Subject: Hexacopter for forest fire crews

Hello,

We sell equipment by catalogue to forest services and volunteer fire brigades. They want a battery hexacopter that carries rescue and firefighting supplies to people cut off by a fire, drops them by radio, and patrols at night with a forward camera and lights. We expect to sell 150 a year.

It must lift 10 kg and hover with that load for 15 minutes on our standard pack: 44.4 V, 30 Ah, 6.5 kg, 140 x 250 x 86 mm, with a handle on one end. Crews change packs in the field without tools. For gusts we want full thrust of at least 1.7 times the loaded weight, even with the pack down to 42 V. Our load bags hang from rings of up to 40 mm outside diameter, or from loops of 11 mm rope. Wide loads must not swing up into the aircraft.

Two people lift it from a pickup, so it may weigh at most 25 kg with its pack and no load. Packed, it has to stand in a space 1.2 x 1.2 m and 900 mm high. One person must get it ready with no more than one small spanner, and without loose parts to drop in the grass.

It needs 225 mm of free height underneath when it stands. It must stand safely on a 20 degree slope and survive coming down hard on one side. Expect showers, ash and air at up to 45 °C.

We can pay 8,000 dollars each, without pack and handset. A general machine shop will build it. They cannot cut carbon fibre, and there is tooling money for only a few small moulds.

Regards

## Design

**What the air and the ground ask**

1. **Weight.** I budget 14.5 kg for the airframe and 6.5 kg for the pack: 21 kg, or 31 kg loaded. That is 31 x 9.81 / 6 = 51 N a rotor in hover.
2. **Load cases.** The structure is laid out for 170 N a rotor, a pull-up of 6 x 170 / 304 = 3.4 g. For hard landings I take 3 g on one skid, so 31 x 9.81 x 3 / 2 = 456 N a leg.

**Rotors that give the hover time**

3. **Propeller.** I choose 736 mm propellers. Hover takes an estimated 3,700 W, and 80 % of the pack's 1,332 Wh lasts 17 minutes. Hover power rises as diameter falls: 600 mm propellers would need about 4,540 W and last 14 minutes, too short. On an 800 mm radius, neighbouring tips pass 64 mm apart.
4. **Motor.** Each rotor needs about 1.9 N m in hover and 4 N m at full throttle. A direct-drive outrunner gives 3 N m continuously and 0.095 x 63 A = 6 N m at its controller's limit, so there is no gearbox to fill with ash. Two sealed 12 x 24 x 6 mm bearings carry the shaft. The propeller hub is screwed to the rotor cap, so the shaft carries no drive torque.
5. **Blades.** They are glass-filled nylon and pivot on 10 mm posts to fold. At top speed a blade pulls about 2.5 kN, which bears on its eye with 2,500 / (12 x 10) = 21 MPa.

**Arms that fold and still stay straight**

6. **Fold or detach.** Open, the rotor discs span 2,336 mm. Detachable arms would pack smaller, but leave six loose arms and six power plugs to mate in the grass. I fold each arm 118 degrees sideways, 410 mm from the centre. The pod then lies 457 mm out; with the motor's 41 mm radius, everything stands in a circle of about 1.0 m.
7. **Fold lock.** Thrust bends the joint with 170 N x 0.39 m = 66 N m. An M5 swing bolt sits 24.5 mm under the tube's axis and the faces bear 18 mm above it, so it must hold 66 / 0.0425 = 1.6 kN. Tightened to 3 N m it gives about 2.5 kN. A sprung latch is the second lock. The nut is backed off 2 mm and stays on its bolt.
8. **Tube.** The arm is 30 x 1.5 mm 6061 tube. At the root block's mouth the stress is 170 x 647 / 912 = 121 MPa, against a yield of about 275. A 25 mm tube would see 179 MPa and bend almost twice as far. Stock aluminium tube also suits the price and a shop without carbon.
9. **Leads.** They run inside the arms. A 13 mm conduit crosses the fold, and a loose twist in the inner tube gives the slack. A pod comes off whole by one plug behind its lamp lens.

**A thin hub for a large moment**

10. **Two plates.** Root blocks 36 mm high stand between two 3 mm plates. The arm's 115 N m becomes a couple of 115 / 0.039 = 3 kN in the plates. Two 14 mm bosses a side take it, not the screws, and press the laminate with 3,000 / (2 x 14 x 2.3) = 47 MPa. A grade that bears this has yet to be chosen.
11. **Plate material.** I use phenolic laminate. It has half the density of aluminium, which saves about 0.6 kg on the two plates before cut-outs.

**Standing on a slope with a load below**

12. **Legs.** Vertical legs under the hub would stand 232 mm apart. With the centre of mass about 610 mm up, they would tip at 11 degrees. Splayed by 19 degrees, the legs set the skids 695 mm apart. The 664 mm skids then govern, at atan(332 / 610) = 29 degrees.
13. **Leg strength.** The 3 g landing bends a 20 x 1.5 mm leg at its cross rail with 456 x sin 19° x 0.466 m = 69 N m, or 184 MPa. The bolt hole there lies on the neutral axis.

**Pack and load under the centre**

14. **Bay.** The pack lies on a tray under the hub. It lifts over a 10 mm crossbar and slides out at the open tail, held by two hook-and-loop straps and cut off by one anti-spark plug.
15. **Release.** A hook held shut by a servo would load that servo throughout the flight. Instead a 4 x 7 mm stainless bolt bridges a 12 x 42 mm slot and is supported on both sides. At 3.4 g it sees 330 x 12 / 4 / 32.7 = 30 MPa. Its crank is at dead centre when shut, so the load cannot turn it. Opening under 10 kg takes about 0.7 N m; the servo gives 1.2 steadily.
16. **Steady posts.** Four ball-ended posts reach 9 mm below the release box and meet a wide load first.

**How 150 a year are made**

- **Blades, root sleeves, lenses:** moulded. 900 of each blade hand, 900 sleeves and 900 lenses a year pay for four small moulds. The blade roots are cored to keep walls moderate.
- **Canopy:** ASA, vacuum-formed with 2 degrees of draft. The price rules out an injection mould this wide for 150 pieces.
- **Hub plates, tray, bay panels, rack plates:** routed laminate with rounded inner corners.
- **Root blocks, hinge halves, tees, leg sockets, pod cases:** milled 6061. The slit tube clamps share one lug shape and M3 pinch screws.
- **Latches, propeller hubs, rack bars:** milled 7075.
- **Tubes and crossbars:** sawn stock; those with holes are drilled in jigs. Pod clamps are sawn from an extrusion, then bored.
- **Collars, shafts, spacers, neck:** turned. Flat metal covers are laser-cut.
- **Release box, servo carrier, camera housing, plug holders:** PA12 powder prints, with no tooling.
- **Bought:** stators, magnets, bearings, servo, radios, flight controller, plugs, bushes and swing bolts.

**Assembly and service**

1. Build each motor and pod, then each arm, on the bench. Each strap's loop goes onto its tube before the pod.
2. Screw the power board and six arms to the lower plate.
3. Build the two gear sides, join them with the rails, and clamp tray and rack to those.
4. Set the deck on the leg sockets; add the upper plate, the upper crossbars, panels and camera.
5. Fit the flight controller, stop receiver and canopy, then propellers and pack.

**Check against the brief**

- **10 kg load, radio drop:** the bolt has margin, 30 MPa against a yield of about 205, and so has the servo, 0.7 N m of 1.2. The printed box and its inserts carry the same load and must still be calculated; a loaded drop is to be tested.
- **15 minutes:** not yet met at 45 °C by estimate, and to be tested. The estimate is 17 at the 21 kg budget, but only about 15 if the aircraft weighs 23.6 kg. Thin air at 45 °C takes some 5 % more power and leaves 14.6, a miss: the aircraft must be lightened to below 23 kg.
- **Thrust 1.7 times weight at 42 V:** to be tested. The estimate is 107 N a rotor, 2.1 times. It draws 6 x 43 = 258 A, which the buyer must confirm for the standard pack.
- **Pack fit, change without tools:** met; 4 mm free at each side, a little over 2 mm at the radio's screw heads, with straps and plug worked by hand.
- **Rings and rope:** met; the slot is 12 x 42 mm, with 12 mm above the bolt.
- **Wide loads:** to be tested. On a 40 mm ring a load can rock a few degrees before it meets the posts.
- **25 kg:** to be tested. The budget is 21 kg, but adding up the pieces with aluminium tubes suggests about 23.6 kg, so the first aircraft must be weighed. Thrust would then be 1.9 times weight, or about 1.8 at 45 °C.
- **Packed space:** met; about 1.0 m across and 810 mm high.
- **One spanner, no loose parts:** met, with six 8 mm nuts that stay on their bolts. It is slower than a plain latch, the price of a preloaded joint. The straps that tie the folded arms would come away when opened if they held only by their own hook and loop. So one end of each is sewn into a 30 mm loop round its tube, which can't pass the 36 mm hinge and pod clamp on either side. The seams are to be tested. The pack's two straps are glued to the tray's underside, so they stay there when opened.
- **225 mm underneath:** met; 253 mm at the posts.
- **20 degree slope:** 29 by estimate, to be tested, as is the foam's grip: not sliding needs a friction of 0.36.
- **Hard landing:** legs 184 MPa, or 200 at 23.6 kg, against a yield of about 275; joints to be tested.
- **Night camera and lights:** fitted at the nose; range to be tested.
- **Showers, ash, 45 °C:** to be tested. Bearings are sealed and the boards are to be varnished after soldering, except on their contacts, but the bay is open. Its radio and sockets need a rain rating or a cover, and the buyer must say whether the pack bears rain. The arm lamps' LEDs may reach 89 °C, to be checked against the chosen LED's limit.
- **8,000 dollars:** not costed; all parts and work must be priced before release. Stock tube, hand folding, few moulds and a formed canopy serve it.

The weakest spot is the blade neck: an estimated 34 MPa at full thrust, against a fatigue strength of perhaps 35 to 50. That is a miss. The neck must be thickened until the stress lies well below that range, which makes the blade heavier and raises the pull on its eye. A stiffer neck also leaves more of the bending to the thin blade beyond it, so the thickness has to be worked out along the whole blade, with thrust and pull together. Blades need a spin test before sale, long enough to show fatigue. There is also no stop button; motors stop by radio or by the battery plug, which is reached under the turning propellers. So a second, separate radio stop cuts all six speed controllers without the flight controller. Its receiver sits beside the flight controller and opens six relays in the throttle signals on the power board; the speed controllers are set to stop when their signal ceases. The relays are closed at rest, so that a lost radio link or supply doesn't stop the motors in flight. Once opened, they are held open by the power board until the pack is unplugged, so the motors can't start again when the switch is let go or the link is lost. A pocket transmitter comes in the box; its switch needs a hinged cover against a slip in flight, not yet specified. Range and stopping are to be tested before sale, and crews try the stop on the ground before each flight, then unplug the pack and plug it in again.

I have yet to put the thicker neck and the weight saving into the model below, and both hold up the release.

design.py (build123d, millimetres) builds the pieces and their assembly, and ends with product, the parts list, where each made piece names the folder of its shop programs. Its other words: bodies: what moves as one, the first standing still; joins: how the copies of a body hold; joints: a tree, each at 0 in the pose drawn; stops: copies that meet at the end of a range; loops: pins that close a linkage; springs: their two ends; cables: drawn only; order: each copy with the way it comes from, and how far; show: about six seconds of the product at work; along: threaded on before the wire is fixed; carries: the load of its use; yearly: how many are made in a year; spec: the ratings, loads, sizes and flows of such a product; drives: what moves each axis; tools: tool points with their payload; balances: it walks, flies, swims or balances. Part 1 of 4:

FILE: design.py
"""Fire-rescue hexacopter: six folding arms on a plate hub, tall skid gear, a battery bay and a load release."""

import math
from functools import cache

from build123d import *


# ---- Layout. The nose is at -y. An arm's sizes run along its x, from the centre, with z = 0 on the tube's axis.
ARMS, ROTOR_R, ARM_Z = 6, 800, 710
ARM_D, ARM_WALL, FIT = 30, 1.5, 0.04  # FIT: what a clamp's bore is over its stock tube
DOWEL_FIT = 0.02  # what a reamed hole is under its dowel pin
LEAD_IN = 0.5  # the chamfer at the mouth of a bore or on the end of a pilot
CLEAR = {2.5: 2.9, 3: 3.4, 4: 4.5, 5: 5.5, 6: 6.6}  # clearance holes
PITCH = {2.5: 0.45, 3: 0.5, 4: 0.7, 5: 0.8, 6: 1.0}

# ---- Slit clamps, all alike
LUG_W, LUG_DROP, LUG_FILLET = 12, 8, 5.5  # the lug ends LUG_DROP under the bore
PINCH_DROP, PINCH_SEAT, PINCH_SPOT = 4, 5.5, 6
SLIT_W, SLIT_SAW, LOCK_HOLE = 1.5, 30, 3.1  # a lock screw's tip enters a hole in the tube

# ---- Hub and canopy
ARM_FACE, FLUTE_FACE, HUB_CORNER = 163, 159, 7  # from the centre to the twelve faces
PLATE_T, HUB_HALF, LOWER_INSET, UPPER_INSET = 3, 18, 2.6, 8  # the canopy's rim stands out over both plates
HATCH_Y, HATCH, SIDE_HATCH_R, SIDE_HATCH = 58, (56, 44), 108, (48, 36)  # openings in the upper plate
LEAD_HOLES, LEAD_HOLE_D = [(8, -100), (-84, -46)], 20  # the accessory socket's lead; radio, lamp and release leads
CANOPY_WALL, CANOPY_RIM, CANOPY_EDGE, CANOPY_DRAFT = 1.8, -HUB_HALF, 4, 2
DECK = (63, 1400, 750)  # height, radius across, radius fore and aft
CROWN = (69, 650, 470)
CREASE, CREASE_Z, CREASE_SLOPE = [(98, 30), (48, 126)], 58, 35  # the crown narrows to nose and tail between two creases
RIB_W, RIB_H = 10, 1.8
FLUTE, FLUTE_LIP, FLUTE_ROOT, LEDGE_Z, CANOPY_SCREW_R = (17, 9, 10.5), 5, 4, -8, 153  # flute: mouth, floor, depth
NOTCH_R, NOTCH_D, NOTCH_TOP = ARM_FACE + 8.5, 58, HUB_HALF + 0.5  # sawn for the arms
PAD_AT, PAD_R, PAD_Z, PAD_WALL = (-127, -44), 17, 60.5, 1.3  # forming thins the sheet on this seat
GNSS_AT, GNSS_D, GNSS_H, GNSS_SCREWS = (-140, -44), 58, 11, [(13, -9), (13, 9)]
PDB_R, PDB_POST, PDB_LIFT, BOARD_T = 76, (45, 26), 10, 1.6
PDB_FEED, PDB_SIGNAL, PDB_HARNESS = (9.5, 53), (70, 14), (0, -62)  # where the leads land
PDB_OUTLETS = {"radio": (-58, -36), "lamps": (-49, -43), "release": (-35, -20), "accessory": (0, -48), "stop": (14, 41)}
MAIN_LEAD_D, MAIN_CORE_HOLE, FEED_HOLE_D = 10, 7.5, 16  # 4 AWG, soldered into the board from below
XT60, XT60_PITCH = (8.2, 15.8, 16), 7.2
FC, FC_PAD, FC_PAD_AT = (72, 48, 18), (14, 14, 5), (26, 15)
STOP_RECEIVER, STOP_RECEIVER_AT = (40, 28, 12), (68, 0)  # the second motor stop, beside the flight controller

# ---- Arm root
BLOCK_IN, BLOCK_OUT, BLOCK_W, BLOCK_NOSE, BLOCK_LIP = 96, 150, 46, 3, 2
BLOCK_SCREWS = [(r, v) for r in (103, 143) for v in (-18.5, 18.5)]
BLOCK_WINDOW, BLOCK_LOCK_R = (26, 24), 143
BOSS_RS, BOSS_D, BOSS_H, BOSS_PLAY = (110, 134), 14, 2.8, 0.06  # two bosses in each plate take the 3 kN that the arm shears it with
BLOCK_GRIPS = (7, 10)  # how far the screws go in from above and from below
BLOCK_BORE = ARM_D + 0.1  # with room for the epoxy
ROOT_ROWS = [(BLOCK_OUT, 52, 35.8, 3), (200, 50, 34.8, 3), (280, 33.2, 33.2, 16)]  # radius, width, height, corner
ROOT_WALL = 1.5
CUFF_ROWS = [(BLOCK_OUT, 53.6, 32, 2), (168, 53.2, 31.6, 2)]  # a rim on each side, where the sleeve leaves the canopy
COLLAR_L, COLLAR_D, COLLAR_FLANGE, COLLAR_FLANGE_T = 32, 34, 44, 4

# ---- Fold joint; x = 0 where its halves meet
FOLD_R, FOLD_RANGE = 410, 118  # sideways, until the pod lies beside the next hinge
SLEEVE_R, FOLD_SLEEVE_R, HALF_L, HEAD_L, HEAD_BEVEL, TUBE_STOP, CABLE_BORE = 18, 17.8, 60, 20, 9, 14, 24
PIN_Y, PIN_D, KNUCKLE_R, KNUCKLE_HALF, KNUCKLE_RELIEF = 26, 6, 7, 10.5, 0.5
BUSH_D, BUSH_L, BUSH_FLANGE, BUSH_LIP = 8, 8, 12, 1  # flanged bush 6 x 8 x 8
TONGUE_L, TONGUE_H, TONGUE_Y, TONGUE_LEAD = 9, 8, -13, (2.5, 0.8)
FOLD_STOP = (10, 5)  # the flat that the folded arm stops on, from and to so far from the pin
FOLD_LOCK_X, FOLD_PINCH_X = 38, (40, 53)
LATCH_AT, LATCH_W, LATCH_RANGE, LATCH_PIN, LATCH_PIN_L = (14, 22), 10, 8.3, 4, 16
CHEEK_T, CHEEK_TOP, CHEEK_L = 3, 28, 12
TOOTH_X, TOOTH_H, TOOTH_W = -14, 6, 10
HOOK_BITE, HOOK_T, HOOK_PLAY = 3.5, 7, 0.2  # the hook bears just above its pivot, so that a pull cannot lift it
LATCH_END, LATCH_TOP, LATCH_TAIL_Z, LATCH_EYE = 63, 33, 24.5, 3
LATCH_EYES = [(-9, 29), (1.5, 26.5)]
# A swing bolt draws the faces together, on the side that thrust pulls apart; the latch is the second lock.
DRAW_AT, DRAW_D, DRAW_L, DRAW_EYE, DRAW_THREAD = (-15, -24.5), 5, 40, (12, 6), 16  # 3 N m give 2.5 kN, where 170 N of thrust asks 1.6
DRAW_LOBE, DRAW_SLOT, SWING_X, SWING_RANGE = (14, 5.5), 6.4, -9, 125  # lobe: wide, and deep under the bolt
DRAW_NUT, DRAW_SEAT, DRAW_BACK = (11.8, 8, 7.1), (12.2, 0.8), 2  # the nut's flange lies in a seat, and is backed out of it to free the bolt
SWING_FIT, SWING_PLAY = 0.03, 0.03  # the swing pin is h6: pressed into the lobe, and free in the H9 eye of DIN 444
CONDUIT_D, CONDUIT_X, GUIDE_BORE, GUIDE_FLARE, GRIP_D = 13, (-75, 25), 15, 21, CABLE_BORE + 0.7  # gripped in the outer half, the conduit slides in the inner one
TWIST_X, TWIST_R, TWIST_TURNS = (165, 315), 9, 3  # the leads lie in a loose twist with 75 mm to spare; the fold draws 54
SPRING_X, SPRING_D, SPRING_WIRE, SPRING_SEAT, SPRING_FREE, SPRING_COILS, SPRING_CUP = 54, 6, 0.5, 1.6, 12.5, 4, 6.5

# ---- Pod; x = 0 on the rotor's axis
CLAMP_X, CLAMP_LUG_END, SADDLE_W, TUBE_END = (-40, 38), 22, 34, 13
POD_PINCH_X, POD_LOCK_X, LENS_LOCK_X = (-26, 0), (-5, 8), 33.5
SADDLE_SCREWS = [(x, y) for x in (-35, 30) for y in (-13.5, 13.5)]
WIRE_HOLE_X, WIRE_HOLE = 20, 14
CASE_X, CASE_W, CASE_TOP, CASE_WALL, CASE_CORNER, FLOOR_T = (-65, 38), 50, 38, 2, 4, 2
CASE_SCREWS = [(x, y) for x in (CASE_X[0] + 4, CASE_X[1] - 4) for y in (-21, 21)]
CASE_ROOF, CASE_LEDGE, CASE_BAY_X = 34.5, 31.5, (-22.5, 22.5)
HUMP_X, HUMP_W, HUMP_Z = (-72, -50), 32, (25, 49)
PHASE_D, PHASE_PITCH, PHASE_Z, PHASE_HOLE = 3, 7, 41, 4.4  # the leads come down onto the case and pass 3.5 under the bell
KEEPER_X, KEEPER_W, KEEPER_T = -61, 20, 1.5  # wound up under the pod, this strap ties the folded arm to the next arm; a sewn loop keeps it on its tube
ESC_X, ESC_W, ESC_TAB = (-56, 29), 44, (6.5, 26)
ESC_SCREWS = [(x, y) for x in (-51.5, 25.5) for y in (-18, 18)]
ESC_PHASE_X, ESC_FEED, ESC_SIGNAL_X, ESC_LAMP_X = -59.5, (18, 4), 10.5, 25.3  # where the leads land
HEAT_PAD_X, HEAT_PAD, HEAT_GAP = -35, (24, 40, 1), 0.8  # the roof comes down to this gap over the transistors
POD_PLUG, POD_SOCKET_X, POD_SOCKET_L = (20, 10, 12), -28, 18  # a pod comes off whole, by this plug behind its lens
HOLDER_L, HOLDER_PLAY = 14, 0.2
LENS_D, LENS_L, LENS_RIM, LENS_SPIGOT, LENS_WALL, LENS_TAB, LAMP_D = 34, 15, 2.5, 9, 2, (16, 28), 28

# ---- Motor
MOTOR_D, BELL_Z, RING_TOP, CAP_TOP, RING_WALL = 82, 44.5, 67.5, 76, 2
FOOT_D, FOOT_T, FOOT_PCD, FOOT_SINK, FOOT_NOTCH = 68, 5, 46, 9, (19, 22)  # notch: from this radius, so wide
BRIDGE_R, BRIDGE_GAP = 30.5, PHASE_D + 0.4  # a bridge over one notch holds the phase leads down
STATOR_D, STATOR_BORE, STATOR_Z, STATOR_H, SLOTS, POLES, AIR_GAP = 72, 30, 47, 18, 36, 42, 0.5
SHAFT_D, BEARING_D, BEARING_W, SPACER_L, COLUMN_LIP = 12, 24, 6, 14, 2  # 6901-2RS
SPACER_D, SPACER_BORE, INNER_SPACER = BEARING_D - 0.2, BEARING_D - 3.6, (15.5, SHAFT_D + 0.2)
# The end screw clamps the inner rings on their spacer. The lower outer ring slides, and a wave washer preloads it with 40 N.
WAVE, WAVE_GAP, SLIDE_FIT, RING_FLOAT, SHAFT_SHORT = (23.6, 20.4, 0.3), 1.2, 0.02, 0.3, 0.5
SHAFT_HEAD, END_WASHER = (15, 2), (15.5, 2)
VENTS, VENT_Z, VENT_H, VENT_SAW, VENT_R = 10, 68.5, 3, 25, 36
BEARING_TOP, SHAFT_END = CASE_TOP + 2 * BEARING_W + SPACER_L, CASE_TOP + SHAFT_SHORT

# ---- Propeller, 29 x 10.5 inch
PROP_R, PROP_PITCH, PIVOT_R, PIVOT_D, HUB_PCD = 368, 267, 27, 10, 23
HUB_T, HUB_CAP_T, HUB_WAIST, HUB_POST, HUB_BORE = 4.5, 4, 17, 6, SHAFT_HEAD[0] + 0.1
ROOT_R, ROOT_T, ROOT_L, SHIM_D, SHIM_T = 14, 10, 18, 26, 1
EYE_D, PIVOT_WASHER = 12, (15, 5.3, 1)  # wrapped bush 10 x 12 x 10; the eye bears 2.5 kN at top speed with 20 MPa
ROOT_RIB, ROOT_SPAR, ROOT_WEB, POCKET_DRAFT = 2.8, 4, 4, 1  # the root is cored to a rim and a middle spar on a web
POCKET_ROWS = [(27, 10.5, 7.5), (48, 16.5, 11.5)]  # the pockets follow the neck: from the pivot, to the trailing side, to the leading side
POCKET_EYE_R, POCKET_NECK_R, POCKET_FLOOR_R = 1, 3, 0.8  # the pockets' corners
CAMBER = 0.055  # of the chord
BLADE_ROWS = [(60, 31, 9.5, 7, 7, 0), (80, 46, 5.3, 2.6, 14, 0.03), (110, 60, 4.3, 1, 18, CAMBER), (150, 60, 4, 1, None, CAMBER), (200, 53, 3.5, 1, None, CAMBER),
              (260, 43, 2.9, 1, None, CAMBER), (315, 33, 2.3, 1, None, CAMBER), (350, 23, 1.8, 1, None, CAMBER), (PROP_R, 11, 1.4, 1, None, 0.03)]  # radius, chord, thickness, edge, angle, camber
BLADE_RANGE, PROP_POSE = 101, (90, 90, 90, 88, 90, 90)
HUB_GAP = ROOT_T + 2 * SHIM_T
BLADE_Z = CAP_TOP + HUB_T + HUB_GAP / 2

# ---- Landing gear
TRACK, SPLAY, LEG_Y, LEG_D, RAIL_D, GEAR_WALL = 695, 19, 80, 20, 16, 1.5
SKID_L, FOAM_D, FOAM_L = 664, 34, 160
RAIL_Z, BRACE_Z, SKID_Z = 458, 168, FOAM_D / 2
TEE_R, TEE_PAD, RAIL_TEE_PAD, SOCKET_L, SOCKET_WALL, SOCKET_PINCH = 12.5, 13, 16, 28, 2, 21
TEE_BORE = LEG_D + 0.1
WEDGE_T, WEDGE_W, WEDGE_SCREWS = 15, 28, [(s, y) for s in (-10, 8) for y in (-9, 9)]

# ---- Battery bay
PANEL_T, BAY_X, BAY_TOP, TRAY_Z, BEAM = 2, 74, 657, 470, 10
BEAM_FACE_X, BEAM_INNER_X, HANGER_D, HANGER_FLATS = 62, 40, 14, (12, 12, 24)  # flats: across, from, to
HANGER_PILOT = (7, 2)
BATTERY, BATTERY_PAD, BATTERY_HANDLE = (140, 250, 86), (90, 240, 3), (116, 38, 16, 8)  # handle: wide, out, high, thick
STRAP_Y, STRAP_W, STRAP_T, STRAP_SLOT_X = 40, 25, 1.5, 68
INLET, INLET_W, INLET_TOP, INLET_WINDOW = (22, 673), 92, 686, (30, 16, 2, -27, 669)
ACCESSORY_SOCKET, SOCKET_FLANGE, SOCKET_EAR = (20, 11, 6, 12), 4, 4.5  # wide, high, before and behind its flange's face
MAIN_SOCKET, MAIN_Z, MAIN_PLUG_L = (44, 20, 14, 20), 671, 30  # at the open tail, where a hand gets round the plug
CAMERA_Z, CAMERA_L, CAMERA_BODY, SPOT_X, SPOT_D, CAMERA_SCREWS = 602, 18, (40, 30), 27.5, 16, [(-14.5, 10), (14.5, 10)]
RADIO, RADIO_Z, RADIO_SCREWS = (15, 80, 60), 545, [(y, z) for y in (-30, 30) for z in (-22, 22)]
WHIP_Y, WHIP_D, WHIP_L, SMA_D, SMA_L, SMA_PITCH = 28, 9, 105, 6.35, 7, 0.706

# ---- Rack and release
RAIL_CLAMP_X, RAIL_CLAMP, RAIL_CLAMP_SCREW, RAIL_CLAMP_GAP = 54, (14, 32, 12), 12, 0.4
RAIL_CLAMP_PIN, PIN_HOLE = (8.5, 4), 2.6  # a dowel, pressed into each half and bonded in its plate, holds it there
ADAPTER, RACK_POST_AT, RACK_DROP, RACK = (124, 194), (32, 58), 20, (292, 180)
BAR_Y, BAR_W, BAR_H, BAR_X, BAR_PAD, BAR_SCREW_X, KNOB_X, MOUNT_SCREW_X = 84, 12, 8, 148, (62, 108, 16), 46, 122, 24
POST_X, POST_W, POST_T, POST_L, BALL_D, BALL_DROP, BALL_COLLAR, BALL_STUD = 139, 14, 12, 147, 14, 13, 3.5, 7
NECK_D, NECK_FLANGE, NECK_FLANGE_T, NECK_PCD = 18, 34, 10, 26
DOWEL_AT, DOWEL_D, DOWEL_L = (6, 0), 2.5, 10  # keeps the box from turning on its one bolt
BOX, BOX_Y, BOX_Z, BOX_WALL, BOX_BOSS, LID_T = (86, 74, 81), 5, 262, 2.5, 6, 5
BOX_SCREWS = [(side * x, BOX_Y + y) for side in (-1, 1) for x, y in ((37, -31), (8, 31))]
AERIAL_AT, AERIAL_X, AERIAL_L = (-6, 330), 72, 73
LID_LEAD, LID_LEAD_D = (0, 24), 5  # the supply lead's way down through rack and lid
BOLT_Y, BOLT_Z, BOLT_T, BOLT_H, BOLT_TIP = -7, 267, 4, 7, -10
LOAD_SLOT = (12, 42, 24)  # takes rings to 40 across, snap hooks and 11 mm rope
RIDER_TIP, RIDER_H = -28, 6  # the bolt's upper arm rides on the keep, so the load stays between two supports
CRANK_AT, CRANK_R, YOKE_W = (24.5, 296), 8.5, 14
PEG_D, PEG_BORE, PEG_L = 6, 3.1, BOLT_T + 1  # a brass sleeve, screwed tight on the horn
SERVO_Y, CARRIER_T = 12.2, 6
SERVO_EARS = [(x, y) for x in (-34.85, 14.65) for y in (-5, 5)]  # standard servo, 49.5 x 10

# ---- Sizes that follow
MIN, MID, MAX = Align.MIN, Align.CENTER, Align.MAX
STAND, HANG = (MID, MID, MIN), (MID, MID, MAX)
UP, DOWN, RIGHT, LEFT, BACK, FRONT = (0, 0, 1), (0, 0, -1), (1, 0, 0), (-1, 0, 0), (0, 1, 0), (0, -1, 0)
SIDES = (-1, 1)


def polar(r, degrees):
    return r * math.cos(math.radians(degrees)), r * math.sin(math.radians(degrees))


def turned(x, y, degrees):
    c, s = polar(1, degrees)
    return x * c - y * s, x * s + y * c


def leg_x(z):
    return TRACK / 2 - (z - SKID_Z) * math.tan(math.radians(SPLAY))


def along_leg(z):
    return (z - SKID_Z) / math.cos(math.radians(SPLAY))


HUB_UNDER = ARM_Z - HUB_HALF - PLATE_T
INNER_TUBE = (BLOCK_IN + BLOCK_LIP, FOLD_R - TUBE_STOP)
OUTER_TUBE = (FOLD_R + TUBE_STOP, ROTOR_R + TUBE_END)
LEG_L = along_leg(HUB_UNDER) - WEDGE_T - TEE_PAD
RAIL_L, BRACE_L = 2 * (leg_x(RAIL_Z) - RAIL_TEE_PAD), 2 * (LEG_Y - TEE_PAD)
HANGER_X, BEAM_Y = turned(*BLOCK_SCREWS[-1], 60)  # the bay hangs from four of the root blocks' screw holes
BAY_Y, TRAY_TOP = BEAM_Y + BEAM / 2, TRAY_Z + PLATE_T
BEAM_ZS = (TRAY_TOP + BEAM / 2, BAY_TOP - BEAM / 2)
HANGER_L, FOAM_WALL = HUB_UNDER - BAY_TOP, (FOAM_D - LEG_D) / 2 + 0.3  # the foam is stretched over the skid
BATTERY_Z = TRAY_TOP + BATTERY_PAD[2]
ADAPTER_Z = RAIL_Z - RAIL_CLAMP[2] - PLATE_T
RACK_Z = ADAPTER_Z - RACK_DROP - PLATE_T
LID_Z = BOX_Z + BOX[2]
NECK_L = RACK_Z - BAR_H - LID_Z - LID_T
CANOPY_SCREWS = [polar(CANOPY_SCREW_R, 30 + 60 * k) for k in range(ARMS)]
PLATE_SCREWS = [turned(r, v, 60 * k) for k in range(ARMS) for r, v in BLOCK_SCREWS]
HANGERS = [(i * HANGER_X, j * BEAM_Y) for i in SIDES for j in SIDES]
SOCKET_SCREWS = [(i * (leg_x(HUB_UNDER) + s), j * LEG_Y + y) for i in SIDES for j in SIDES for s, y in WEDGE_SCREWS]
PDB_POSTS = [(i * PDB_POST[0], j * PDB_POST[1]) for i in SIDES for j in SIDES]
FEED_PADS, FEED_HOLES = ([(side * PDB_FEED[0], PDB_FEED[1] + aft) for side in SIDES] for aft in (0, 2))
BOSSES = [(r, 0) for r in BOSS_RS]
BOSS_HOLES = [turned(*boss, 60 * k) for k in range(ARMS) for boss in BOSSES]
RAIL_CLAMPS = [(i * RAIL_CLAMP_X, j * LEG_Y) for i in SIDES for j in SIDES]
RAIL_SCREWS = [(x, y + j * RAIL_CLAMP_SCREW) for x, y in RAIL_CLAMPS for j in SIDES]
RAIL_PINS = [(x + RAIL_CLAMP_PIN[1], y + RAIL_CLAMP_PIN[0]) for x, y in RAIL_CLAMPS]
ADAPTER_PINS = [(x + RAIL_CLAMP_PIN[1], y - RAIL_CLAMP_PIN[0]) for x, y in RAIL_CLAMPS]
RACK_POSTS = [(i * RACK_POST_AT[0], j * RACK_POST_AT[1]) for i in SIDES for j in SIDES]
BAR_SCREWS, KNOBS, POSTS = ([(i * x, j * BAR_Y) for i in SIDES for j in SIDES] for x in (BAR_SCREW_X, KNOB_X, POST_X))
FOOT_SCREWS, HUB_SCREWS, NECK_SCREWS = ([polar(pcd / 2, 45 + 90 * k) for k in range(4)] for pcd in (FOOT_PCD, HUB_PCD, NECK_PCD))


# ======== Features that many pieces share

def at(x, y, z, way=UP, x_way=None):
    """A place whose z points that way."""
    return Location(Plane(origin=(x, y, z), z_dir=way, x_dir=x_way))


def drilling(d, depth, places):
    """Flat-bottomed holes, each sunk against its place's z."""
    return [place * Solid.make_cylinder(d / 2, depth, Plane.XY.offset(-depth)) for place in places]


def tapping(d, grip, places):
    """Blind tapped holes for screws that go in so far: the thread runs on, and the tap drill further."""
    thread = grip + 2 * PITCH[d]
    return drilling(d, thread, places) + drilling(d - PITCH[d], thread + 2 * PITCH[d], places)


def lead_ins(d, places):
    """What a chamfer takes from the mouth of each hole."""
    return [place * revolved([(0, 0), (d / 2 + LEAD_IN, 0), (d / 2, -LEAD_IN), (0, -LEAD_IN)]) for place in places]


def pilot(d, length):
    """A round boss on z = 0, with a lead-in."""
    return revolved([(0, 0), (d / 2, 0), (d / 2, length - LEAD_IN), (d / 2 - LEAD_IN, length), (0, length)])


def spots(points, z, way=UP):
    return [at(x, y, z, way) for x, y in points]


def rounded(points, radius):
    with BuildSketch() as outline:
        Polygon(*points, align=None)
        fillet(outline.vertices(), radius)
    return outline.sketch if outline.sketch.faces()[0].normal_at().Z > 0 else Sketch([-outline.sketch.faces()[0]])


def both_sides(points):
    """A symmetric outline from its right half."""
    return [*points, *[(-x, y) for x, y in reversed(points) if x]]


def revolved(points):
    """A turned body from (radius, z) corners."""
    with BuildPart() as body:
        with BuildSketch(Plane.XZ):
            Polygon(*points, align=None)
        revolve(axis=Axis.Z)
    return body.part


def clamp_outline(outer_r, bore):
    """A sleeve with its pinch lug underneath."""
    with BuildSketch() as outline:
        Circle(outer_r)
        Rectangle(LUG_W, bore / 2 + LUG_DROP, align=(MID, MAX))
        fillet([v for v in outline.vertices() if abs(abs(v.X) - LUG_W / 2) < 1e-6 and v.Y > -outer_r], LUG_FILLET)
    return outline.sketch


def pinch_places(bore, xs):
    return [at(x, -PINCH_SEAT, -bore / 2 - PINCH_DROP, FRONT) for x in xs]


def slit_z(bore):
    """The height of the slitting saw's centre."""
    return 1 - bore / 2 - SLIT_SAW / 2


def pinching(bore, xs, slit_from, slit_to):
    """What a clamp along x loses: the saw's slit, and for each M3 screw a spot face, a clearance hole and the thread."""
    places = pinch_places(bore, xs)
    with BuildPart() as slit:
        with BuildSketch(Plane.XZ):
            with Locations(((slit_from + slit_to) / 2, slit_z(bore))):
                SlotCenterToCenter(abs(slit_to - slit_from), SLIT_SAW)
        extrude(amount=SLIT_W / 2, both=True)
    return [slit.part, *drilling(PINCH_SPOT, 14, [p * Pos(0, 0, 14) for p in places]), *drilling(CLEAR[3], PINCH_SEAT, places), *drilling(3, 16, places)]


def lock_places(xs, radius=SLEEVE_R):
    return [at(x, side * radius, 0, (0, side, 0)) for x in xs for side in SIDES]


def bore_along_x(d, x0, x1, lead=0.0):
    """A bore from its mouth at x0 to x1, with a lead-in."""
    deep = abs(x1 - x0)
    mouth = [(d / 2 + lead, 0), (d / 2, -lead)] if lead else [(d / 2, 0)]
    return at(x0, 0, 0, RIGHT if x0 > x1 else LEFT) * revolved([(0, 0), *mouth, (d / 2, -deep), (0, -deep)])


def tube(d, wall, length, holes=()):
    """A length of tube along x from 0; holes: (diameter, depth, places)."""
    with BuildPart() as piece:
        with BuildSketch(Plane.YZ):
            Circle(d / 2)
            Circle(d / 2 - wall, mode=Mode.SUBTRACT)
        extrude(amount=length)
        for hole in holes:
            add(drilling(*hole), mode=Mode.SUBTRACT)
    return piece.part


def plate(outline, thickness, holes=(), windows=()):
    """A flat piece on z = 0; holes: (diameter, centres)."""
    with BuildPart() as piece:
        with BuildSketch():
            add(outline)
            for d, centres in holes:
                with Locations(*centres):
                    Circle(d / 2, mode=Mode.SUBTRACT)
            for window in windows:
                add(window, mode=Mode.SUBTRACT)
        extrude(amount=thickness, dir=UP)
    return piece.part


def oblong(w, h, r, x=0.0, y=0.0):
    with BuildSketch() as outline:
        with Locations((x, y)):
            RectangleRounded(w, h, r)
    return outline.sketch


def hull(circles):
    """The taut band round circles (x, y, radius), listed anticlockwise; radius 0 is a corner."""
    runs = []
    for (x0, y0, r0), (x1, y1, r1) in zip(circles, circles[1:] + circles[:1]):
        normal = math.degrees(math.atan2(y1 - y0, x1 - x0) - math.acos((r0 - r1) / math.hypot(x1 - x0, y1 - y0)))
        runs.append((Vector(x0, y0) + polar(r0, normal), Vector(x1, y1) + polar(r1, normal)))
    with BuildSketch() as outline:
        with BuildLine():
            for (a, b), (c, _) in zip(runs, runs[1:] + runs[:1]):
                Line(a, b)
                if (c - b).length > 1e-6:
                    TangentArc(b, c, tangent=b - a)
        make_face()
    return outline.sketch


# ======== Hub

def hub_corners(inset):
    half = (FLUTE_FACE - inset - (ARM_FACE - inset) * math.cos(math.radians(30))) * 2
    return [turned(ARM_FACE - inset, side * half, 60 * k) for k in range(ARMS) for side in SIDES]


def hub_outline(inset):
    return rounded(hub_corners(inset), HUB_CORNER)


def make_lower_plate():
    return plate(hub_outline(LOWER_INSET), PLATE_T, [(CLEAR[4], PLATE_SCREWS + SOCKET_SCREWS), (CLEAR[3], CANOPY_SCREWS + PDB_POSTS), (LEAD_HOLE_D, LEAD_HOLES),
                                                    (BOSS_D, BOSS_HOLES), (FEED_HOLE_D, FEED_HOLES)])


def make_upper_plate():
    hatches = [oblong(*HATCH, 12, 0, side * HATCH_Y) for side in SIDES]
    bays = [Rot(0, 0, angle) * oblong(*SIDE_HATCH, 12, SIDE_HATCH_R) for angle in (30, 150, 210, 330)]
    return plate(hub_outline(UPPER_INSET), PLATE_T, [(CLEAR[4], PLATE_SCREWS), (BOSS_D, BOSS_HOLES), (FLUTE[0] + 7, CANOPY_SCREWS)], hatches + bays)


def barrel(height, across, fore_aft, reach, rib=False):
    """A roof that is curved both ways."""
    fall = lambda x: height - across + math.sqrt(across ** 2 - x ** 2)
    with BuildPart() as roof:
        with BuildSketch(Plane.XZ):
            with BuildLine():
                if rib:
                    for side in SIDES:
                        ThreePointArc(*[(side * x, fall(x)) for x in (RIB_W / 2, reach / 2, reach)])
                    ThreePointArc((-RIB_W / 2, fall(RIB_W / 2)), (0, height + RIB_H), (RIB_W / 2, fall(RIB_W / 2)))
                else:
                    ThreePointArc((-reach, fall(reach)), (0, height), (reach, fall(reach)))
                Polyline((reach, fall(reach)), (reach, -60), (-reach, -60), (-reach, fall(reach)))
            make_face()
        pivot = Axis((0, 0, height - fore_aft), RIGHT)
        revolve(axis=pivot, revolution_arc=40)
    return roof.part.rotate(pivot, -20)


def canopy_outline(inset, lean):
    """The hub's outline with a flute in every other face; its corners keep their radii up the draft."""
    (mouth, floor, deep), face = FLUTE, FLUTE_FACE - inset - lean
    wider = 0.66 * inset + lean / 3
    flute = [((face, -mouth / 2 - wider), FLUTE_LIP - inset), ((face - deep, -floor / 2 - wider), FLUTE_ROOT + inset)]
    flute += [((x, -y), r) for (x, y), r in flute[::-1]]
    ends = [(corner, HUB_CORNER + 1 - inset) for corner in hub_corners(inset + lean)[:2]]
    corners = [(turned(*p, 60 * k + turn), r) for k in range(ARMS) for some, turn in ((ends, 0), (flute, 30)) for p, r in some]
    with BuildSketch() as outline:
        Polygon(*[p for p, _ in corners], align=None)
        for radius in {r for _, r in corners}:
            fillet([outline.vertices().sort_by_distance((*p, 0))[0] for p, r in corners if r == radius], radius)
    return outline.sketch


@cache
def canopy_body(inset, skirt=0):
    """The canopy as a solid, its faces set in by so much; the forming tool runs on below the rim."""
    low, top, lean = CANOPY_RIM - skirt, 90, lambda z: (z + HUB_HALF) * math.tan(math.radians(CANOPY_DRAFT))
    ledge, step = LEDGE_Z + CANOPY_WALL - inset, FLUTE_FACE - 0.6 - inset
    with BuildPart() as shelf:  # each flute ends on a ledge for a screw
        with BuildSketch(Plane.XZ) as side_view:
            Polygon((step - 20, low), (step - lean(low), low), (step - lean(ledge), ledge), (step - 20, ledge), align=None)
            fillet(side_view.vertices().sort_by_distance((step, ledge, 0))[0], 2.3 - inset)
        extrude(amount=FLUTE[0], both=True)
    with BuildPart() as pad:  # a level seat for the satellite receiver
        Cone(PAD_R + 4 - 0.68 * inset, PAD_R - 0.68 * inset, 10, align=HANG)
        fillet(pad.edges().sort_by(Axis.Z)[-1], CANOPY_EDGE - inset)
    creases = both_sides([(x, side * y) for side in SIDES for x, y in CREASE[::side]])
    spread = lambda z: (CREASE_Z - z) / math.tan(math.radians(CREASE_SLOPE)) - inset / math.sin(math.radians(CREASE_SLOPE))
    with BuildPart() as flanks:
        loft([Plane.XY.offset(z) * offset(rounded(creases, 30), spread(z), mode=Mode.PRIVATE) for z in (CREASE_Z - 12, CREASE_Z + 14)], ruled=True)
    with BuildPart() as body:
        loft([Plane.XY.offset(z) * canopy_outline(inset, lean(z)) for z in (low, top)], ruled=True)
        add(barrel(DECK[0] - inset, DECK[1] - inset, DECK[2] - inset, 180), mode=Mode.INTERSECT)
        fillet(max(body.faces(), key=lambda f: f.center().Z).edges(), CANOPY_EDGE - inset)
        crown = barrel(CROWN[0] - inset, CROWN[1] - inset, CROWN[2] - inset, 112, rib=True)
        add(crown & flanks.part & extrude(Plane.XY.offset(30) * hub_outline(18), 60, mode=Mode.PRIVATE))
        add(Pos(*PAD_AT, PAD_Z - min(inset, PAD_WALL)) * pad.part)
        with PolarLocations(0, ARMS, 30):
            add(shelf.part)
    return body.part


CANOPY_HOLES = [(CLEAR[3], spots(CANOPY_SCREWS, LEDGE_Z - 1, DOWN) + spots([(GNSS_AT[0] + x, GNSS_AT[1] + y) for x, y in GNSS_SCREWS], PAD_Z + 1)), (6, spots([PAD_AT], PAD_Z + 1))]


def make_canopy():
    with BuildPart() as canopy:
        add(canopy_body(0))
        add(canopy_body(CANOPY_WALL), mode=Mode.SUBTRACT)
        with PolarLocations(NOTCH_R, ARMS):
            Cylinder(NOTCH_D / 2, 2 * NOTCH_TOP, mode=Mode.SUBTRACT)
        for d, places in CANOPY_HOLES:
            add(drilling(d, 4, places), mode=Mode.SUBTRACT)
    return canopy.part


SOCKET_PINS = [turned(PDB_R - XT60[2] + 1, side * XT60_PITCH / 2, 60 * k) for k in range(ARMS) for side in SIDES]


def make_power_board():
    corner = PDB_R / math.cos(math.radians(30))
    return plate(rounded([polar(corner, 30 + 60 * k) for k in range(ARMS)], 10), BOARD_T, [(3.2, PDB_POSTS), (2.7, SOCKET_PINS), (MAIN_CORE_HOLE, FEED_PADS)])


# ======== Arm

def root_section(row, inset):
    _, w, h, r = row
    return oblong(w - 2 * inset, h - 2 * inset, r - inset)


def make_root_block():
    with BuildPart() as block:
        with Locations((BLOCK_IN, 0, 0)):
            Box(BLOCK_OUT - BLOCK_IN, BLOCK_W, 2 * HUB_HALF, align=(MIN, MID, MID))
        extrude(Plane.YZ.offset(BLOCK_OUT) * oblong(BLOCK_W, ROOT_ROWS[0][2] - 2 * ROOT_WALL - 0.4, 3), BLOCK_NOSE)
        add(bore_along_x(BLOCK_BORE, BLOCK_OUT + BLOCK_NOSE, INNER_TUBE[0], 0.4), mode=Mode.SUBTRACT)
        add(bore_along_x(ARM_D - 2 * ARM_WALL, INNER_TUBE[0], BLOCK_IN), mode=Mode.SUBTRACT)
        extrude(Plane.XZ * oblong(*BLOCK_WINDOW, 6, (BLOCK_IN + BLOCK_OUT) / 2), BLOCK_W, both=True, mode=Mode.SUBTRACT)
        with Locations(*spots(BOSSES, HUB_HALF), *spots(BOSSES, -HUB_HALF, DOWN)):
            add(pilot(BOSS_D - BOSS_PLAY, BOSS_H))
        add(tapping(4, BLOCK_GRIPS[0], spots(BLOCK_SCREWS, HUB_HALF)) + tapping(4, BLOCK_GRIPS[1], spots(BLOCK_SCREWS, -HUB_HALF, DOWN)), mode=Mode.SUBTRACT)
        add(drilling(3, 10, lock_places([BLOCK_LOCK_R], BLOCK_W / 2)[:1]), mode=Mode.SUBTRACT)
    return block.part


def root_body(inset):
    with BuildPart() as body:
        for rows in [ROOT_ROWS] if inset else [ROOT_ROWS, CUFF_ROWS]:
            loft([Plane.YZ.offset(row[0]) * root_section(row, inset) for row in rows], ruled=True)
    return body.part


def make_root_sleeve():
    with BuildPart() as sleeve:
        add(root_body(0))
        add(root_body(ROOT_WALL), mode=Mode.SUBTRACT)
    return sleeve.part


def collar_profile():
    bore, r, flange = BLOCK_BORE / 2, COLLAR_D / 2, COLLAR_FLANGE / 2
    a, b = (COLLAR_L - COLLAR_FLANGE_T) / 2, (COLLAR_L + COLLAR_FLANGE_T) / 2
    outside = [(r - 0.5, COLLAR_L), (r, COLLAR_L - 0.5), (r, b), (flange - 0.5, b), (flange, b - 0.5), (flange, a + 0.5), (flange - 0.5, a), (r, a), (r, 0)]
    return outside, [(bore + 0.4, COLLAR_L), (bore, COLLAR_L - 0.4), (bore, 0)]


def make_collar():
    outside, inside = collar_profile()
    return revolved(outside + inside[::-1])


INNER_LOCKS = lock_places([BLOCK_LOCK_R - INNER_TUBE[0]])[:1] + lock_places([FOLD_R - FOLD_LOCK_X - INNER_TUBE[0]])
OUTER_LOCKS = lock_places([r - OUTER_TUBE[0] for r in (FOLD_R + FOLD_LOCK_X, *[ROTOR_R + x for x in POD_LOCK_X])])


def make_inner_tube():
    return tube(ARM_D, ARM_WALL, INNER_TUBE[1] - INNER_TUBE[0], [(LOCK_HOLE, 6, INNER_LOCKS)])


def make_outer_tube():
    return tube(ARM_D, ARM_WALL, OUTER_TUBE[1] - OUTER_TUBE[0], [(LOCK_HOLE, 6, OUTER_LOCKS)])


def fold_half(way):
    """What the two halves of the fold share: a head with a lobe for the swing bolt, and a slit sleeve that points this way along x."""
    r, b = SLEEVE_R, HEAD_BEVEL
    (y, z), (wide, deep) = DRAW_AT, DRAW_LOBE
    lobe = [(-r, -TONGUE_H), (y - wide / 2, -r - 2), (y - wide / 2, z - deep), (y + wide / 2, z - deep), (y + wide / 2, -r)]
    with BuildPart() as half:
        with BuildSketch(Plane.YZ) as head:
            Polygon((r, -r), (r, r), (b - r, r), (-r, r - b), *lobe, align=None)
            fillet(head.vertices().sort_by_distance(lobe[-1])[0], LUG_FILLET)
        extrude(amount=way * HEAD_L)
        extrude(Plane.YZ.offset(way * HEAD_L) * clamp_outline(FOLD_SLEEVE_R, ARM_D), way * (HALF_L - HEAD_L))
        add(bore_along_x(ARM_D + FIT, way * HALF_L, way * TUBE_STOP, 0.5), mode=Mode.SUBTRACT)
        add(bore_along_x(CABLE_BORE, 0, way * TUBE_STOP, 0.5), mode=Mode.SUBTRACT)
        add(pinching(ARM_D, [way * x for x in FOLD_PINCH_X], way * (HEAD_L + SLIT_SAW / 2), way * 2 * HALF_L), mode=Mode.SUBTRACT)
        add(drilling(3, 5, lock_places([way * FOLD_LOCK_X])), mode=Mode.SUBTRACT)
    return half.part


def draw_slot(above, x):
    """A slot in the lobe, open below, from the joint's face to x; it ends so far above the bolt's axis."""
    with BuildSketch(Plane.YZ) as slot:
        with Locations((DRAW_AT[0], DRAW_AT[1] + above - HEAD_L / 2)):
            SlotOverall(HEAD_L, DRAW_SLOT, rotation=90)
    return extrude(slot.sketch, x, mode=Mode.PRIVATE)


SWING_PIVOT = at(SWING_X, DRAW_AT[0] - DRAW_LOBE[0] / 2, DRAW_AT[1], FRONT)
EYE_ROOM = SWING_X - DRAW_EYE[0] / 2 - 1


def make_inner_hinge():
    ear = hull([(0, SLEEVE_R, 0), (0, SLEEVE_R + KNUCKLE_RELIEF, 0), (0, PIN_Y, KNUCKLE_R), (-HEAD_L, SLEEVE_R, 0)])
    gap = KNUCKLE_HALF + BUSH_LIP + 0.1
    with BuildPart() as hinge:
        add(fold_half(-1))
        for z in (gap, -SLEEVE_R):
            extrude(Plane.XY.offset(z) * ear, SLEEVE_R - gap)
        add(drilling(PIN_D, 2 * SLEEVE_R, spots([(0, PIN_Y)], SLEEVE_R)) + lead_ins(PIN_D, spots([(0, PIN_Y)], SLEEVE_R)), mode=Mode.SUBTRACT)
        add([draw_slot(DRAW_EYE[0] / 2 + 2.5, EYE_ROOM), *drilling(DRAW_D - SWING_FIT, DRAW_LOBE[0] + 3, [SWING_PIVOT])], mode=Mode.SUBTRACT)
        with Locations((0, -SLEEVE_R, 0)):
            Box(2 * TONGUE_L + 2, 20, TONGUE_H + 0.2, mode=Mode.SUBTRACT)
        with BuildSketch(Plane.XZ):  # the tooth, with a ramp that lifts the latch
            with Locations((TOOTH_X, SLEEVE_R)):
                Polygon((0, 0), (12, 0), (3, TOOTH_H), (0, TOOTH_H), align=None)
        extrude(amount=TOOTH_W / 2, both=True)
    return hinge.part


LATCH_PIVOT = at(LATCH_AT[0], -10, LATCH_AT[1], FRONT)


def make_outer_hinge():
    flat = [turned(-reach, SLEEVE_R - PIN_Y + 2, -FOLD_RANGE) for reach in FOLD_STOP]  # lies on the inner half's side when the arm is folded
    knuckle = hull([(0, SLEEVE_R, 0), (HEAD_L, SLEEVE_R, 0), *[(x, PIN_Y + y, 2) for x, y in flat], (0, PIN_Y, KNUCKLE_R), (0, SLEEVE_R + KNUCKLE_RELIEF, 0)])
    tongue = [(0, TONGUE_H / 2), (TONGUE_LEAD[0] - TONGUE_L, TONGUE_H / 2), (-TONGUE_L, TONGUE_H / 2 - TONGUE_LEAD[1])]
    with BuildPart() as hinge:
        add(fold_half(1))
        extrude(knuckle, KNUCKLE_HALF, both=True)
        add(drilling(BUSH_D, 2 * KNUCKLE_HALF, spots([(0, PIN_Y)], KNUCKLE_HALF)) + lead_ins(BUSH_D, spots([(0, PIN_Y)], KNUCKLE_HALF)), mode=Mode.SUBTRACT)
        add([draw_slot(DRAW_D / 2, HEAD_L), *drilling(*DRAW_SEAT, [at(HEAD_L, *DRAW_AT, RIGHT)])], mode=Mode.SUBTRACT)
        with BuildSketch(Plane.XZ.offset(-TONGUE_Y)):
            Polygon(*tongue, *[(x, -z) for x, z in tongue[::-1]], align=None)
        extrude(amount=SLEEVE_R + TONGUE_Y)
        with Locations(*[(LATCH_AT[0], side * (LATCH_W / 2 + 0.1 + CHEEK_T / 2), SLEEVE_R) for side in SIDES]):
            Box(CHEEK_L, CHEEK_T, CHEEK_TOP - SLEEVE_R, align=STAND)
        add(drilling(LATCH_PIN - DOWEL_FIT, 20, [LATCH_PIVOT]), mode=Mode.SUBTRACT)
        add(drilling(SPRING_CUP, SPRING_SEAT, spots([(SPRING_X, 0)], SLEEVE_R)), mode=Mode.SUBTRACT)
    return hinge.part


def hinge_pin_profile():
    r, groove = PIN_D / 2 - 0.015, -2 * SLEEVE_R - 0.1  # the groove takes a DIN 6799 ring, size 5
    return [(r - 0.5, groove - 2.5), (r, groove - 2), (r, groove - 0.75), (2.5, groove - 0.75), (2.5, groove), (r, groove), (r, 0), (4.75, 0), (4.75, 1), (4.25, 1.5)]


def make_hinge_pin():
    profile = hinge_pin_profile()
    return revolved([(0, profile[0][1]), *profile, (0, profile[-1][1])])


def make_latch():
    """In its own plane: x along the arm, y up."""
    hook, low, tooth = TOOTH_X - HOOK_PLAY, SLEEVE_R, SLEEVE_R + TOOTH_H
    outline = [(hook - HOOK_T, tooth - HOOK_BITE), (hook, tooth - HOOK_BITE), (hook, tooth + 1.6), (hook + 4.5, tooth + 1.6), (1, low + 1.5), (2, low), (6, low), (LATCH_AT[0] + 2.5, low + 0.5),
               (26, 26.5), (SPRING_X - 6, LATCH_TAIL_Z), (LATCH_END, LATCH_TAIL_Z), (LATCH_END, LATCH_TAIL_Z + 2.5), (hook - 1, LATCH_TOP), (hook - HOOK_T, tooth + 1)]
    with BuildPart() as latch:
        with BuildSketch() as side_view:
            Polygon(*outline, align=None)
            fillet([side_view.vertices().sort_by_distance((*outline[k], 0))[0] for k in (0, 2, 3, 8)], 1.6)
            with Locations(LATCH_AT):
                Circle(LATCH_PIN / 2 + 0.05, mode=Mode.SUBTRACT)
            with Locations(*LATCH_EYES):
                Circle(LATCH_EYE / 2, mode=Mode.SUBTRACT)
        extrude(amount=LATCH_W / 2, both=True)
        add(drilling(SPRING_CUP, SPRING_SEAT, [at(SPRING_X, LATCH_TAIL_Z, 0, FRONT)]), mode=Mode.SUBTRACT)
    return latch.part


SPRING_FITTED = LATCH_TAIL_Z - SLEEVE_R + 2 * SPRING_SEAT


def make_latch_spring():
    return sleeve(SPRING_D, SPRING_D - 2 * SPRING_WIRE, SPRING_FITTED)


def sleeve(outside, bore, length):
    with BuildPart() as ring:
        Cylinder(outside / 2, length, align=STAND)
        Hole(bore / 2)
    return ring.part


# ======== Pod

def pod_section(bore):
    with BuildSketch() as section:
        add(clamp_outline(SLEEVE_R, ARM_D))
        add(oblong(SADDLE_W, SLEEVE_R + 1, 1, 0, SLEEVE_R / 2 - 0.5))
        Circle(bore / 2, mode=Mode.SUBTRACT)
    return section.sketch

def make_pod_clamp():
    (x0, x1), low = CLAMP_X, -ARM_D / 2 - LUG_DROP
    with BuildPart() as clamp:
        extrude(Plane.YZ.offset(x0) * pod_section(ARM_D + FIT), x1 - x0)
        with BuildSketch(Plane.XZ):  # the lug slopes away at both ends
            Polygon((x0, -SLEEVE_R), (x0, low), (x0 + 6, low), align=None)
            add(rounded([(CLAMP_LUG_END - 7, low - 7), (x1 + 9, low - 7), (x1 + 9, -SLEEVE_R), (CLAMP_LUG_END + 5, -SLEEVE_R)], 3.2))
        extrude(amount=SLEEVE_R, both=True, mode=Mode.SUBTRACT)
        add(pinching(ARM_D, POD_PINCH_X, 2 * x0, TUBE_END), mode=Mode.SUBTRACT)
        add(drilling(3, 5, lock_places([*POD_LOCK_X, LENS_LOCK_X])), mode=Mode.SUBTRACT)
        add(tapping(3, 4, spots(SADDLE_SCREWS, SLEEVE_R)), mode=Mode.SUBTRACT)
        add(drilling(WIRE_HOLE, 8, spots([(WIRE_HOLE_X, 0)], SLEEVE_R)), mode=Mode.SUBTRACT)
    return clamp.part


def case_outline():
    return oblong(CASE_X[1] - CASE_X[0], CASE_W, CASE_CORNER, sum(CASE_X) / 2)


def make_pod_floor():
    return plate(case_outline(), FLOOR_T, [(CLEAR[3], CASE_SCREWS + SADDLE_SCREWS), (WIRE_HOLE, [(WIRE_HOLE_X, 0)])])


PHASE_HOLES = [at(HUMP_X[1], k * PHASE_PITCH, PHASE_Z, RIGHT) for k in (-1, 0, 1)]


def make_pod_case():
    (x0, x1), low, inside = CASE_X, SLEEVE_R + FLOOR_T, CASE_W - 2 * CASE_WALL
    with BuildPart() as case:
        extrude(Plane.XY.offset(low) * case_outline(), CASE_TOP - low)
        extrude(Plane.XY.offset(HUMP_Z[0]) * oblong(HUMP_X[1] - HUMP_X[0], HUMP_W, 3, sum(HUMP_X) / 2), HUMP_Z[1] - HUMP_Z[0])
        fillet(case.edges().filter_by(Axis.Z).filter_by(lambda edge: math.dist((edge.center().X, abs(edge.center().Y)), (x0, HUMP_W / 2)) < 0.01), 3.1)
        with BuildSketch(Plane.XY.offset(low)):  # the controller's room leaves a post in each corner
            add(oblong(x1 - x0 - 16, inside, 3.5, (x0 + x1) / 2))
            add(oblong(x1 - x0 - 2 * CASE_WALL, CASE_W - 16, 3.5, (x0 + x1) / 2))
        extrude(amount=CASE_LEDGE - low, mode=Mode.SUBTRACT)
        extrude(Plane.XY.offset(CASE_LEDGE) * oblong(CASE_BAY_X[1] - CASE_BAY_X[0], inside, 3.5, sum(CASE_BAY_X) / 2), CASE_ROOF - CASE_LEDGE, mode=Mode.SUBTRACT)
        extrude(Plane.XY.offset(CASE_LEDGE) * oblong(HEAT_PAD[0] + 20, inside, 3.5, HEAT_PAD_X + 9), HEAT_GAP, mode=Mode.SUBTRACT)
        extrude(Plane.XY.offset(CASE_LEDGE) * oblong(HUMP_X[1] - x0 - 2 * CASE_WALL, HUMP_W - 2 * CASE_WALL, 3.5, (x0 + HUMP_X[1]) / 2), HUMP_Z[1] - CASE_WALL - CASE_LEDGE, mode=Mode.SUBTRACT)
        add(drilling(PHASE_HOLE, 4, PHASE_HOLES), mode=Mode.SUBTRACT)
        add(drilling(BEARING_D - 4, 4, spots([(0, 0)], CASE_TOP)) + drilling(BEARING_D + 1, RING_FLOAT, spots([(0, 0)], CASE_TOP)), mode=Mode.SUBTRACT)
        add(tapping(3, 6, spots(CASE_SCREWS, low, DOWN)), mode=Mode.SUBTRACT)
        add(tapping(2.5, 3.4, spots(ESC_SCREWS, CASE_LEDGE, DOWN)), mode=Mode.SUBTRACT)
        with Locations(*spots(FOOT_SCREWS, CASE_ROOF, DOWN)):
            CounterSinkHole(CLEAR[4] / 2, FOOT_SINK / 2, 4, 90)
    return case.part


def make_speed_controller():
    """Transistors and capacitors stand on top, the chips underneath; it is fitted upside down."""
    (x0, x1), w, (tab, tab_w) = ESC_X, ESC_W / 2, ESC_TAB
    corners = [(x1, -w), (x1, w), (x0, w), (x0, tab_w / 2), (x0 - tab, tab_w / 2), (x0 - tab, -tab_w / 2), (x0, -tab_w / 2), (x0, -w)]
    return plate(rounded(corners, 2.5), BOARD_T, [(2.7, ESC_SCREWS), (3.8, [(ESC_FEED[0], side * ESC_FEED[1]) for side in SIDES]), (3, [(ESC_PHASE_X, k * PHASE_PITCH) for k in (-1, 0, 1)])])


def make_socket_holder():
    with BuildPart() as holder:
        add(pilot(ARM_D - 2 * ARM_WALL - HOLDER_PLAY, HOLDER_L))
        extrude(oblong(POD_PLUG[0] + HOLDER_PLAY, POD_PLUG[1] + HOLDER_PLAY, 2), HOLDER_L, mode=Mode.SUBTRACT)
    return holder.part


def make_lamp_board():
    with BuildPart() as board:
        Cylinder(LAMP_D / 2, BOARD_T, align=STAND)
    return board.part


def lens_body(inset):
    """Along z, its rim's underside on z = 0; set in by its wall, the room inside."""
    dome, spigot, draft = LENS_D / 2 - 2.2 - inset, ARM_D / 2 - 0.1, 0.1
    with BuildPart() as body:
        with BuildSketch(Plane.XZ):
            with BuildLine():
                if inset:
                    Polyline((0, LENS_L - inset), (0, -LENS_SPIGOT), (spigot - inset + draft, -LENS_SPIGOT), (dome, LENS_RIM))
                else:
                    Polyline((0, LENS_L), (0, -LENS_SPIGOT), (spigot - draft, -LENS_SPIGOT), (spigot, 0), (LENS_D / 2, 0), (LENS_D / 2 - draft, LENS_RIM), (dome, LENS_RIM))
                TangentArc((0, LENS_L - inset), (dome, LENS_RIM), tangent=RIGHT)
            make_face()
        revolve(axis=Axis.Z)
        if not inset:  # a tab to pull it by
            extrude(oblong(LENS_TAB[0], LENS_TAB[1] / 2, 3, 0, -0.75 * LENS_TAB[1]), LENS_WALL)
    return body.part


LENS_LOCKS = [at(side * SLEEVE_R, 0, LENS_LOCK_X - CLAMP_X[1], (side, 0, 0)) for side in SIDES]


def make_lens():
    with BuildPart() as lens:
        add(lens_body(0))
        add(lens_body(LENS_WALL), mode=Mode.SUBTRACT)
        add(drilling(LOCK_HOLE, 7, LENS_LOCKS), mode=Mode.SUBTRACT)
    return lens.part


# ======== Motor

def motor_base_profile():
    top, seat, r = BEARING_TOP + COLUMN_LIP, STATOR_BORE / 2 - 0.02, BEARING_D / 2 - 0.004  # the upper bearing's bore is K7, the lower one's H7
    slide, step = (BEARING_D + SLIDE_FIT) / 2, BEARING_TOP - BEARING_W - 1
    outside = [(seat - 0.5, top), (seat, top - 0.5), (seat, STATOR_Z), (seat + 2, STATOR_Z), (seat + 2, CASE_TOP + FOOT_T), (FOOT_D / 2, CASE_TOP + FOOT_T), (FOOT_D / 2, CASE_TOP)]
    return outside, [(slide + 0.4, CASE_TOP), (slide, CASE_TOP + 0.4), (slide, step), (r, step + 0.5), (r, BEARING_TOP), (r - 1.5, BEARING_TOP), (r - 1.5, top)]


def make_motor_base():
    outside, inside = motor_base_profile()
    with BuildPart() as base:
        add(revolved(outside + inside))
        with BuildSketch(Plane.XY.offset(CASE_TOP)):  # air and the phase leads pass between the four feet
            with PolarLocations(FOOT_NOTCH[0] + 15, 4):
                RectangleRounded(30, FOOT_NOTCH[1], 5)
        extrude(amount=BRIDGE_GAP, mode=Mode.SUBTRACT)
        with BuildSketch(Plane.XY.offset(CASE_TOP)):
            with PolarLocations(FOOT_NOTCH[0] + 15, 3, -90, 270):
                RectangleRounded(30, FOOT_NOTCH[1], 5)
            add(oblong(BRIDGE_R - FOOT_NOTCH[0], FOOT_NOTCH[1], 5, -(BRIDGE_R + FOOT_NOTCH[0]) / 2))
        extrude(amount=FOOT_T, mode=Mode.SUBTRACT)
        add(drilling(4, FOOT_T, spots(FOOT_SCREWS, CASE_TOP + FOOT_T)), mode=Mode.SUBTRACT)
    return base.part


def make_bearing_spacer():
    return sleeve(SPACER_D, SPACER_BORE, SPACER_L - WAVE_GAP)


def make_inner_spacer():
    return sleeve(*INNER_SPACER, SPACER_L)


def shaft_profile():
    r, seat, (head, high) = SHAFT_D / 2, SHAFT_D / 2 + 0.003, SHAFT_HEAD  # the bearing seats are k5
    return [(r - 0.5, SHAFT_END), (seat, SHAFT_END + 0.5), (seat, BEARING_TOP + 0.5), (r + 0.02, BEARING_TOP + 1), (r + 0.02, CAP_TOP), (head / 2, CAP_TOP), (head / 2, CAP_TOP + high - 0.5), (head / 2 - 0.5, CAP_TOP + high)]


def make_motor_shaft():
    profile = shaft_profile()
    with BuildPart() as shaft:
        add(revolved([(0, SHAFT_END), *profile, (0, profile[-1][1])]))
        add(tapping(5, 8, spots([(0, 0)], SHAFT_END, DOWN)), mode=Mode.SUBTRACT)
    return shaft.part


def make_end_washer():
    return sleeve(END_WASHER[0], CLEAR[5], END_WASHER[1])


def make_flux_ring():
    return sleeve(MOTOR_D, MOTOR_D - 2 * RING_WALL, RING_TOP - BELL_Z)


def cap_profile():
    """From the bore at the top, out, down and back in."""
    r, spigot, low, web = MOTOR_D / 2, MOTOR_D / 2 - RING_WALL - 0.02, STATOR_Z + STATOR_H + 0.2, VENT_Z + VENT_H
    top = [(SHAFT_D / 2, CAP_TOP), (r - 13, CAP_TOP), (r - 0.5, web + 2), (r, web + 1.5)]
    rim = [(r, RING_TOP), (spigot, RING_TOP), (spigot, low + 0.4), (spigot - 0.4, low)]
    hollow = [(r - 3.5, low), (r - 3.5, web + 0.5), (15, web + 0.5), (15, RING_TOP), (7.8, RING_TOP), (7.8, BEARING_TOP), (SHAFT_D / 2, BEARING_TOP)]
    return top, rim, hollow


def make_rotor_cap():
    top, rim, hollow = cap_profile()
    with BuildPart() as cap:
        add(revolved(top + rim + hollow))
        with PolarLocations(VENT_R + VENT_SAW / 2, VENTS):
            with Locations((0, 0, VENT_Z)):
                Cylinder(VENT_SAW / 2, VENT_H, align=STAND, mode=Mode.SUBTRACT)
        add(drilling(3, CAP_TOP - RING_TOP, spots(HUB_SCREWS, CAP_TOP)), mode=Mode.SUBTRACT)
    return cap.part


def stator_teeth():
    with BuildSketch() as teeth:
        with PolarLocations(STATOR_D / 2 - 7, SLOTS):
            Rectangle(13.9, 2.4)
    return teeth.sketch


def make_stator_core():
    with BuildPart() as core:
        with BuildSketch():
            Circle(23)
            add(stator_teeth())
            Circle(STATOR_BORE / 2, mode=Mode.SUBTRACT)
        extrude(amount=STATOR_H)
    return core.part


def make_stator_winding():
    with BuildPart() as winding:
        add(revolved([(23.5, -1), (25, -2.5), (32.5, -2.5), (34, -1), (34, STATOR_H + 1), (32.5, STATOR_H + 2.5), (25, STATOR_H + 2.5), (23.5, STATOR_H + 1)]))
        extrude(stator_teeth(), STATOR_H, mode=Mode.SUBTRACT)
    return winding.part


def make_magnet_ring():
    with BuildPart() as magnets:
        with BuildSketch():
            Circle(MOTOR_D / 2 - RING_WALL - 0.03)
            Circle(STATOR_D / 2 + AIR_GAP, mode=Mode.SUBTRACT)
            with PolarLocations(STATOR_D / 2 + AIR_GAP, POLES):
                Rectangle(3, 0.8, mode=Mode.SUBTRACT)
        extrude(amount=STATOR_H)
    return magnets.part


# ======== Propeller

PIVOTS = [(side * PIVOT_R, 0) for side in SIDES]


def prop_hub_outline():
    return hull([(PIVOT_R, 0, ROOT_R), (0, 0, HUB_WAIST), (-PIVOT_R, 0, ROOT_R), (0, 0, HUB_WAIST)])


PIVOT_TOP = HUB_T + HUB_GAP + HUB_CAP_T - 0.3  # the pivots stand in the cap, and end a little low, so that their screws pinch the washers


def make_prop_hub():
    with BuildPart() as hub:
        extrude(prop_hub_outline(), HUB_T)
        with Locations(*HUB_SCREWS):
            Cylinder(HUB_POST / 2, HUB_T + HUB_GAP, align=STAND)
        with Locations(*PIVOTS):
            add(pilot(PIVOT_D - 0.04, PIVOT_TOP))
        for d, centres in ((CLEAR[3], HUB_SCREWS), (5, PIVOTS), (HUB_BORE, [(0, 0)])):
            add(drilling(d, PIVOT_TOP, spots(centres, PIVOT_TOP)), mode=Mode.SUBTRACT)
    return hub.part


def make_prop_hub_cap():
    return plate(prop_hub_outline(), HUB_CAP_T, [(CLEAR[3], HUB_SCREWS), (PIVOT_D, PIVOTS), (SHAFT_D, [(0, 0)])])


def make_blade_washer():
    return sleeve(SHIM_D, PIVOT_D + 0.3, SHIM_T)


def blade_rows():
    """From the pivot out: x, chord, thickness, edge, angle, camber, and how much of the chord leads."""
    rows = [(ROOT_L, 2 * ROOT_R, ROOT_T, ROOT_T, 0, 0, 0.5)]
    for r, chord, thick, edge, angle, camber in BLADE_ROWS:
        rows.append((r - PIVOT_R, chord, thick, edge, angle or math.degrees(math.atan(PROP_PITCH / (2 * math.pi * r))), camber, 0.43))
    return rows


def blade_section(x, chord, thick, edge, angle, camber, lead):
    """Arched on top and hollow underneath, the leading edge at +y."""
    def point(s, side):
        y, z = polar((lead - s) * chord, angle)
        swell = 3.22 * s ** 0.7 * (1 - s) ** 1.05
        return Vector(x, y, z + 4 * camber * chord * s * (1 - s) + side * (edge + (thick - edge) * swell) / 2)
    stations = [0, 0.08, 0.2, 0.35, 0.55, 0.8, 1]
    under, top = (Edge.make_spline([point(s, side) for s in stations], parameters=stations) for side in SIDES)
    return Wire([top, Edge.make_line(top @ 1, under @ 1), under, Edge.make_line(under @ 0, top @ 0)])
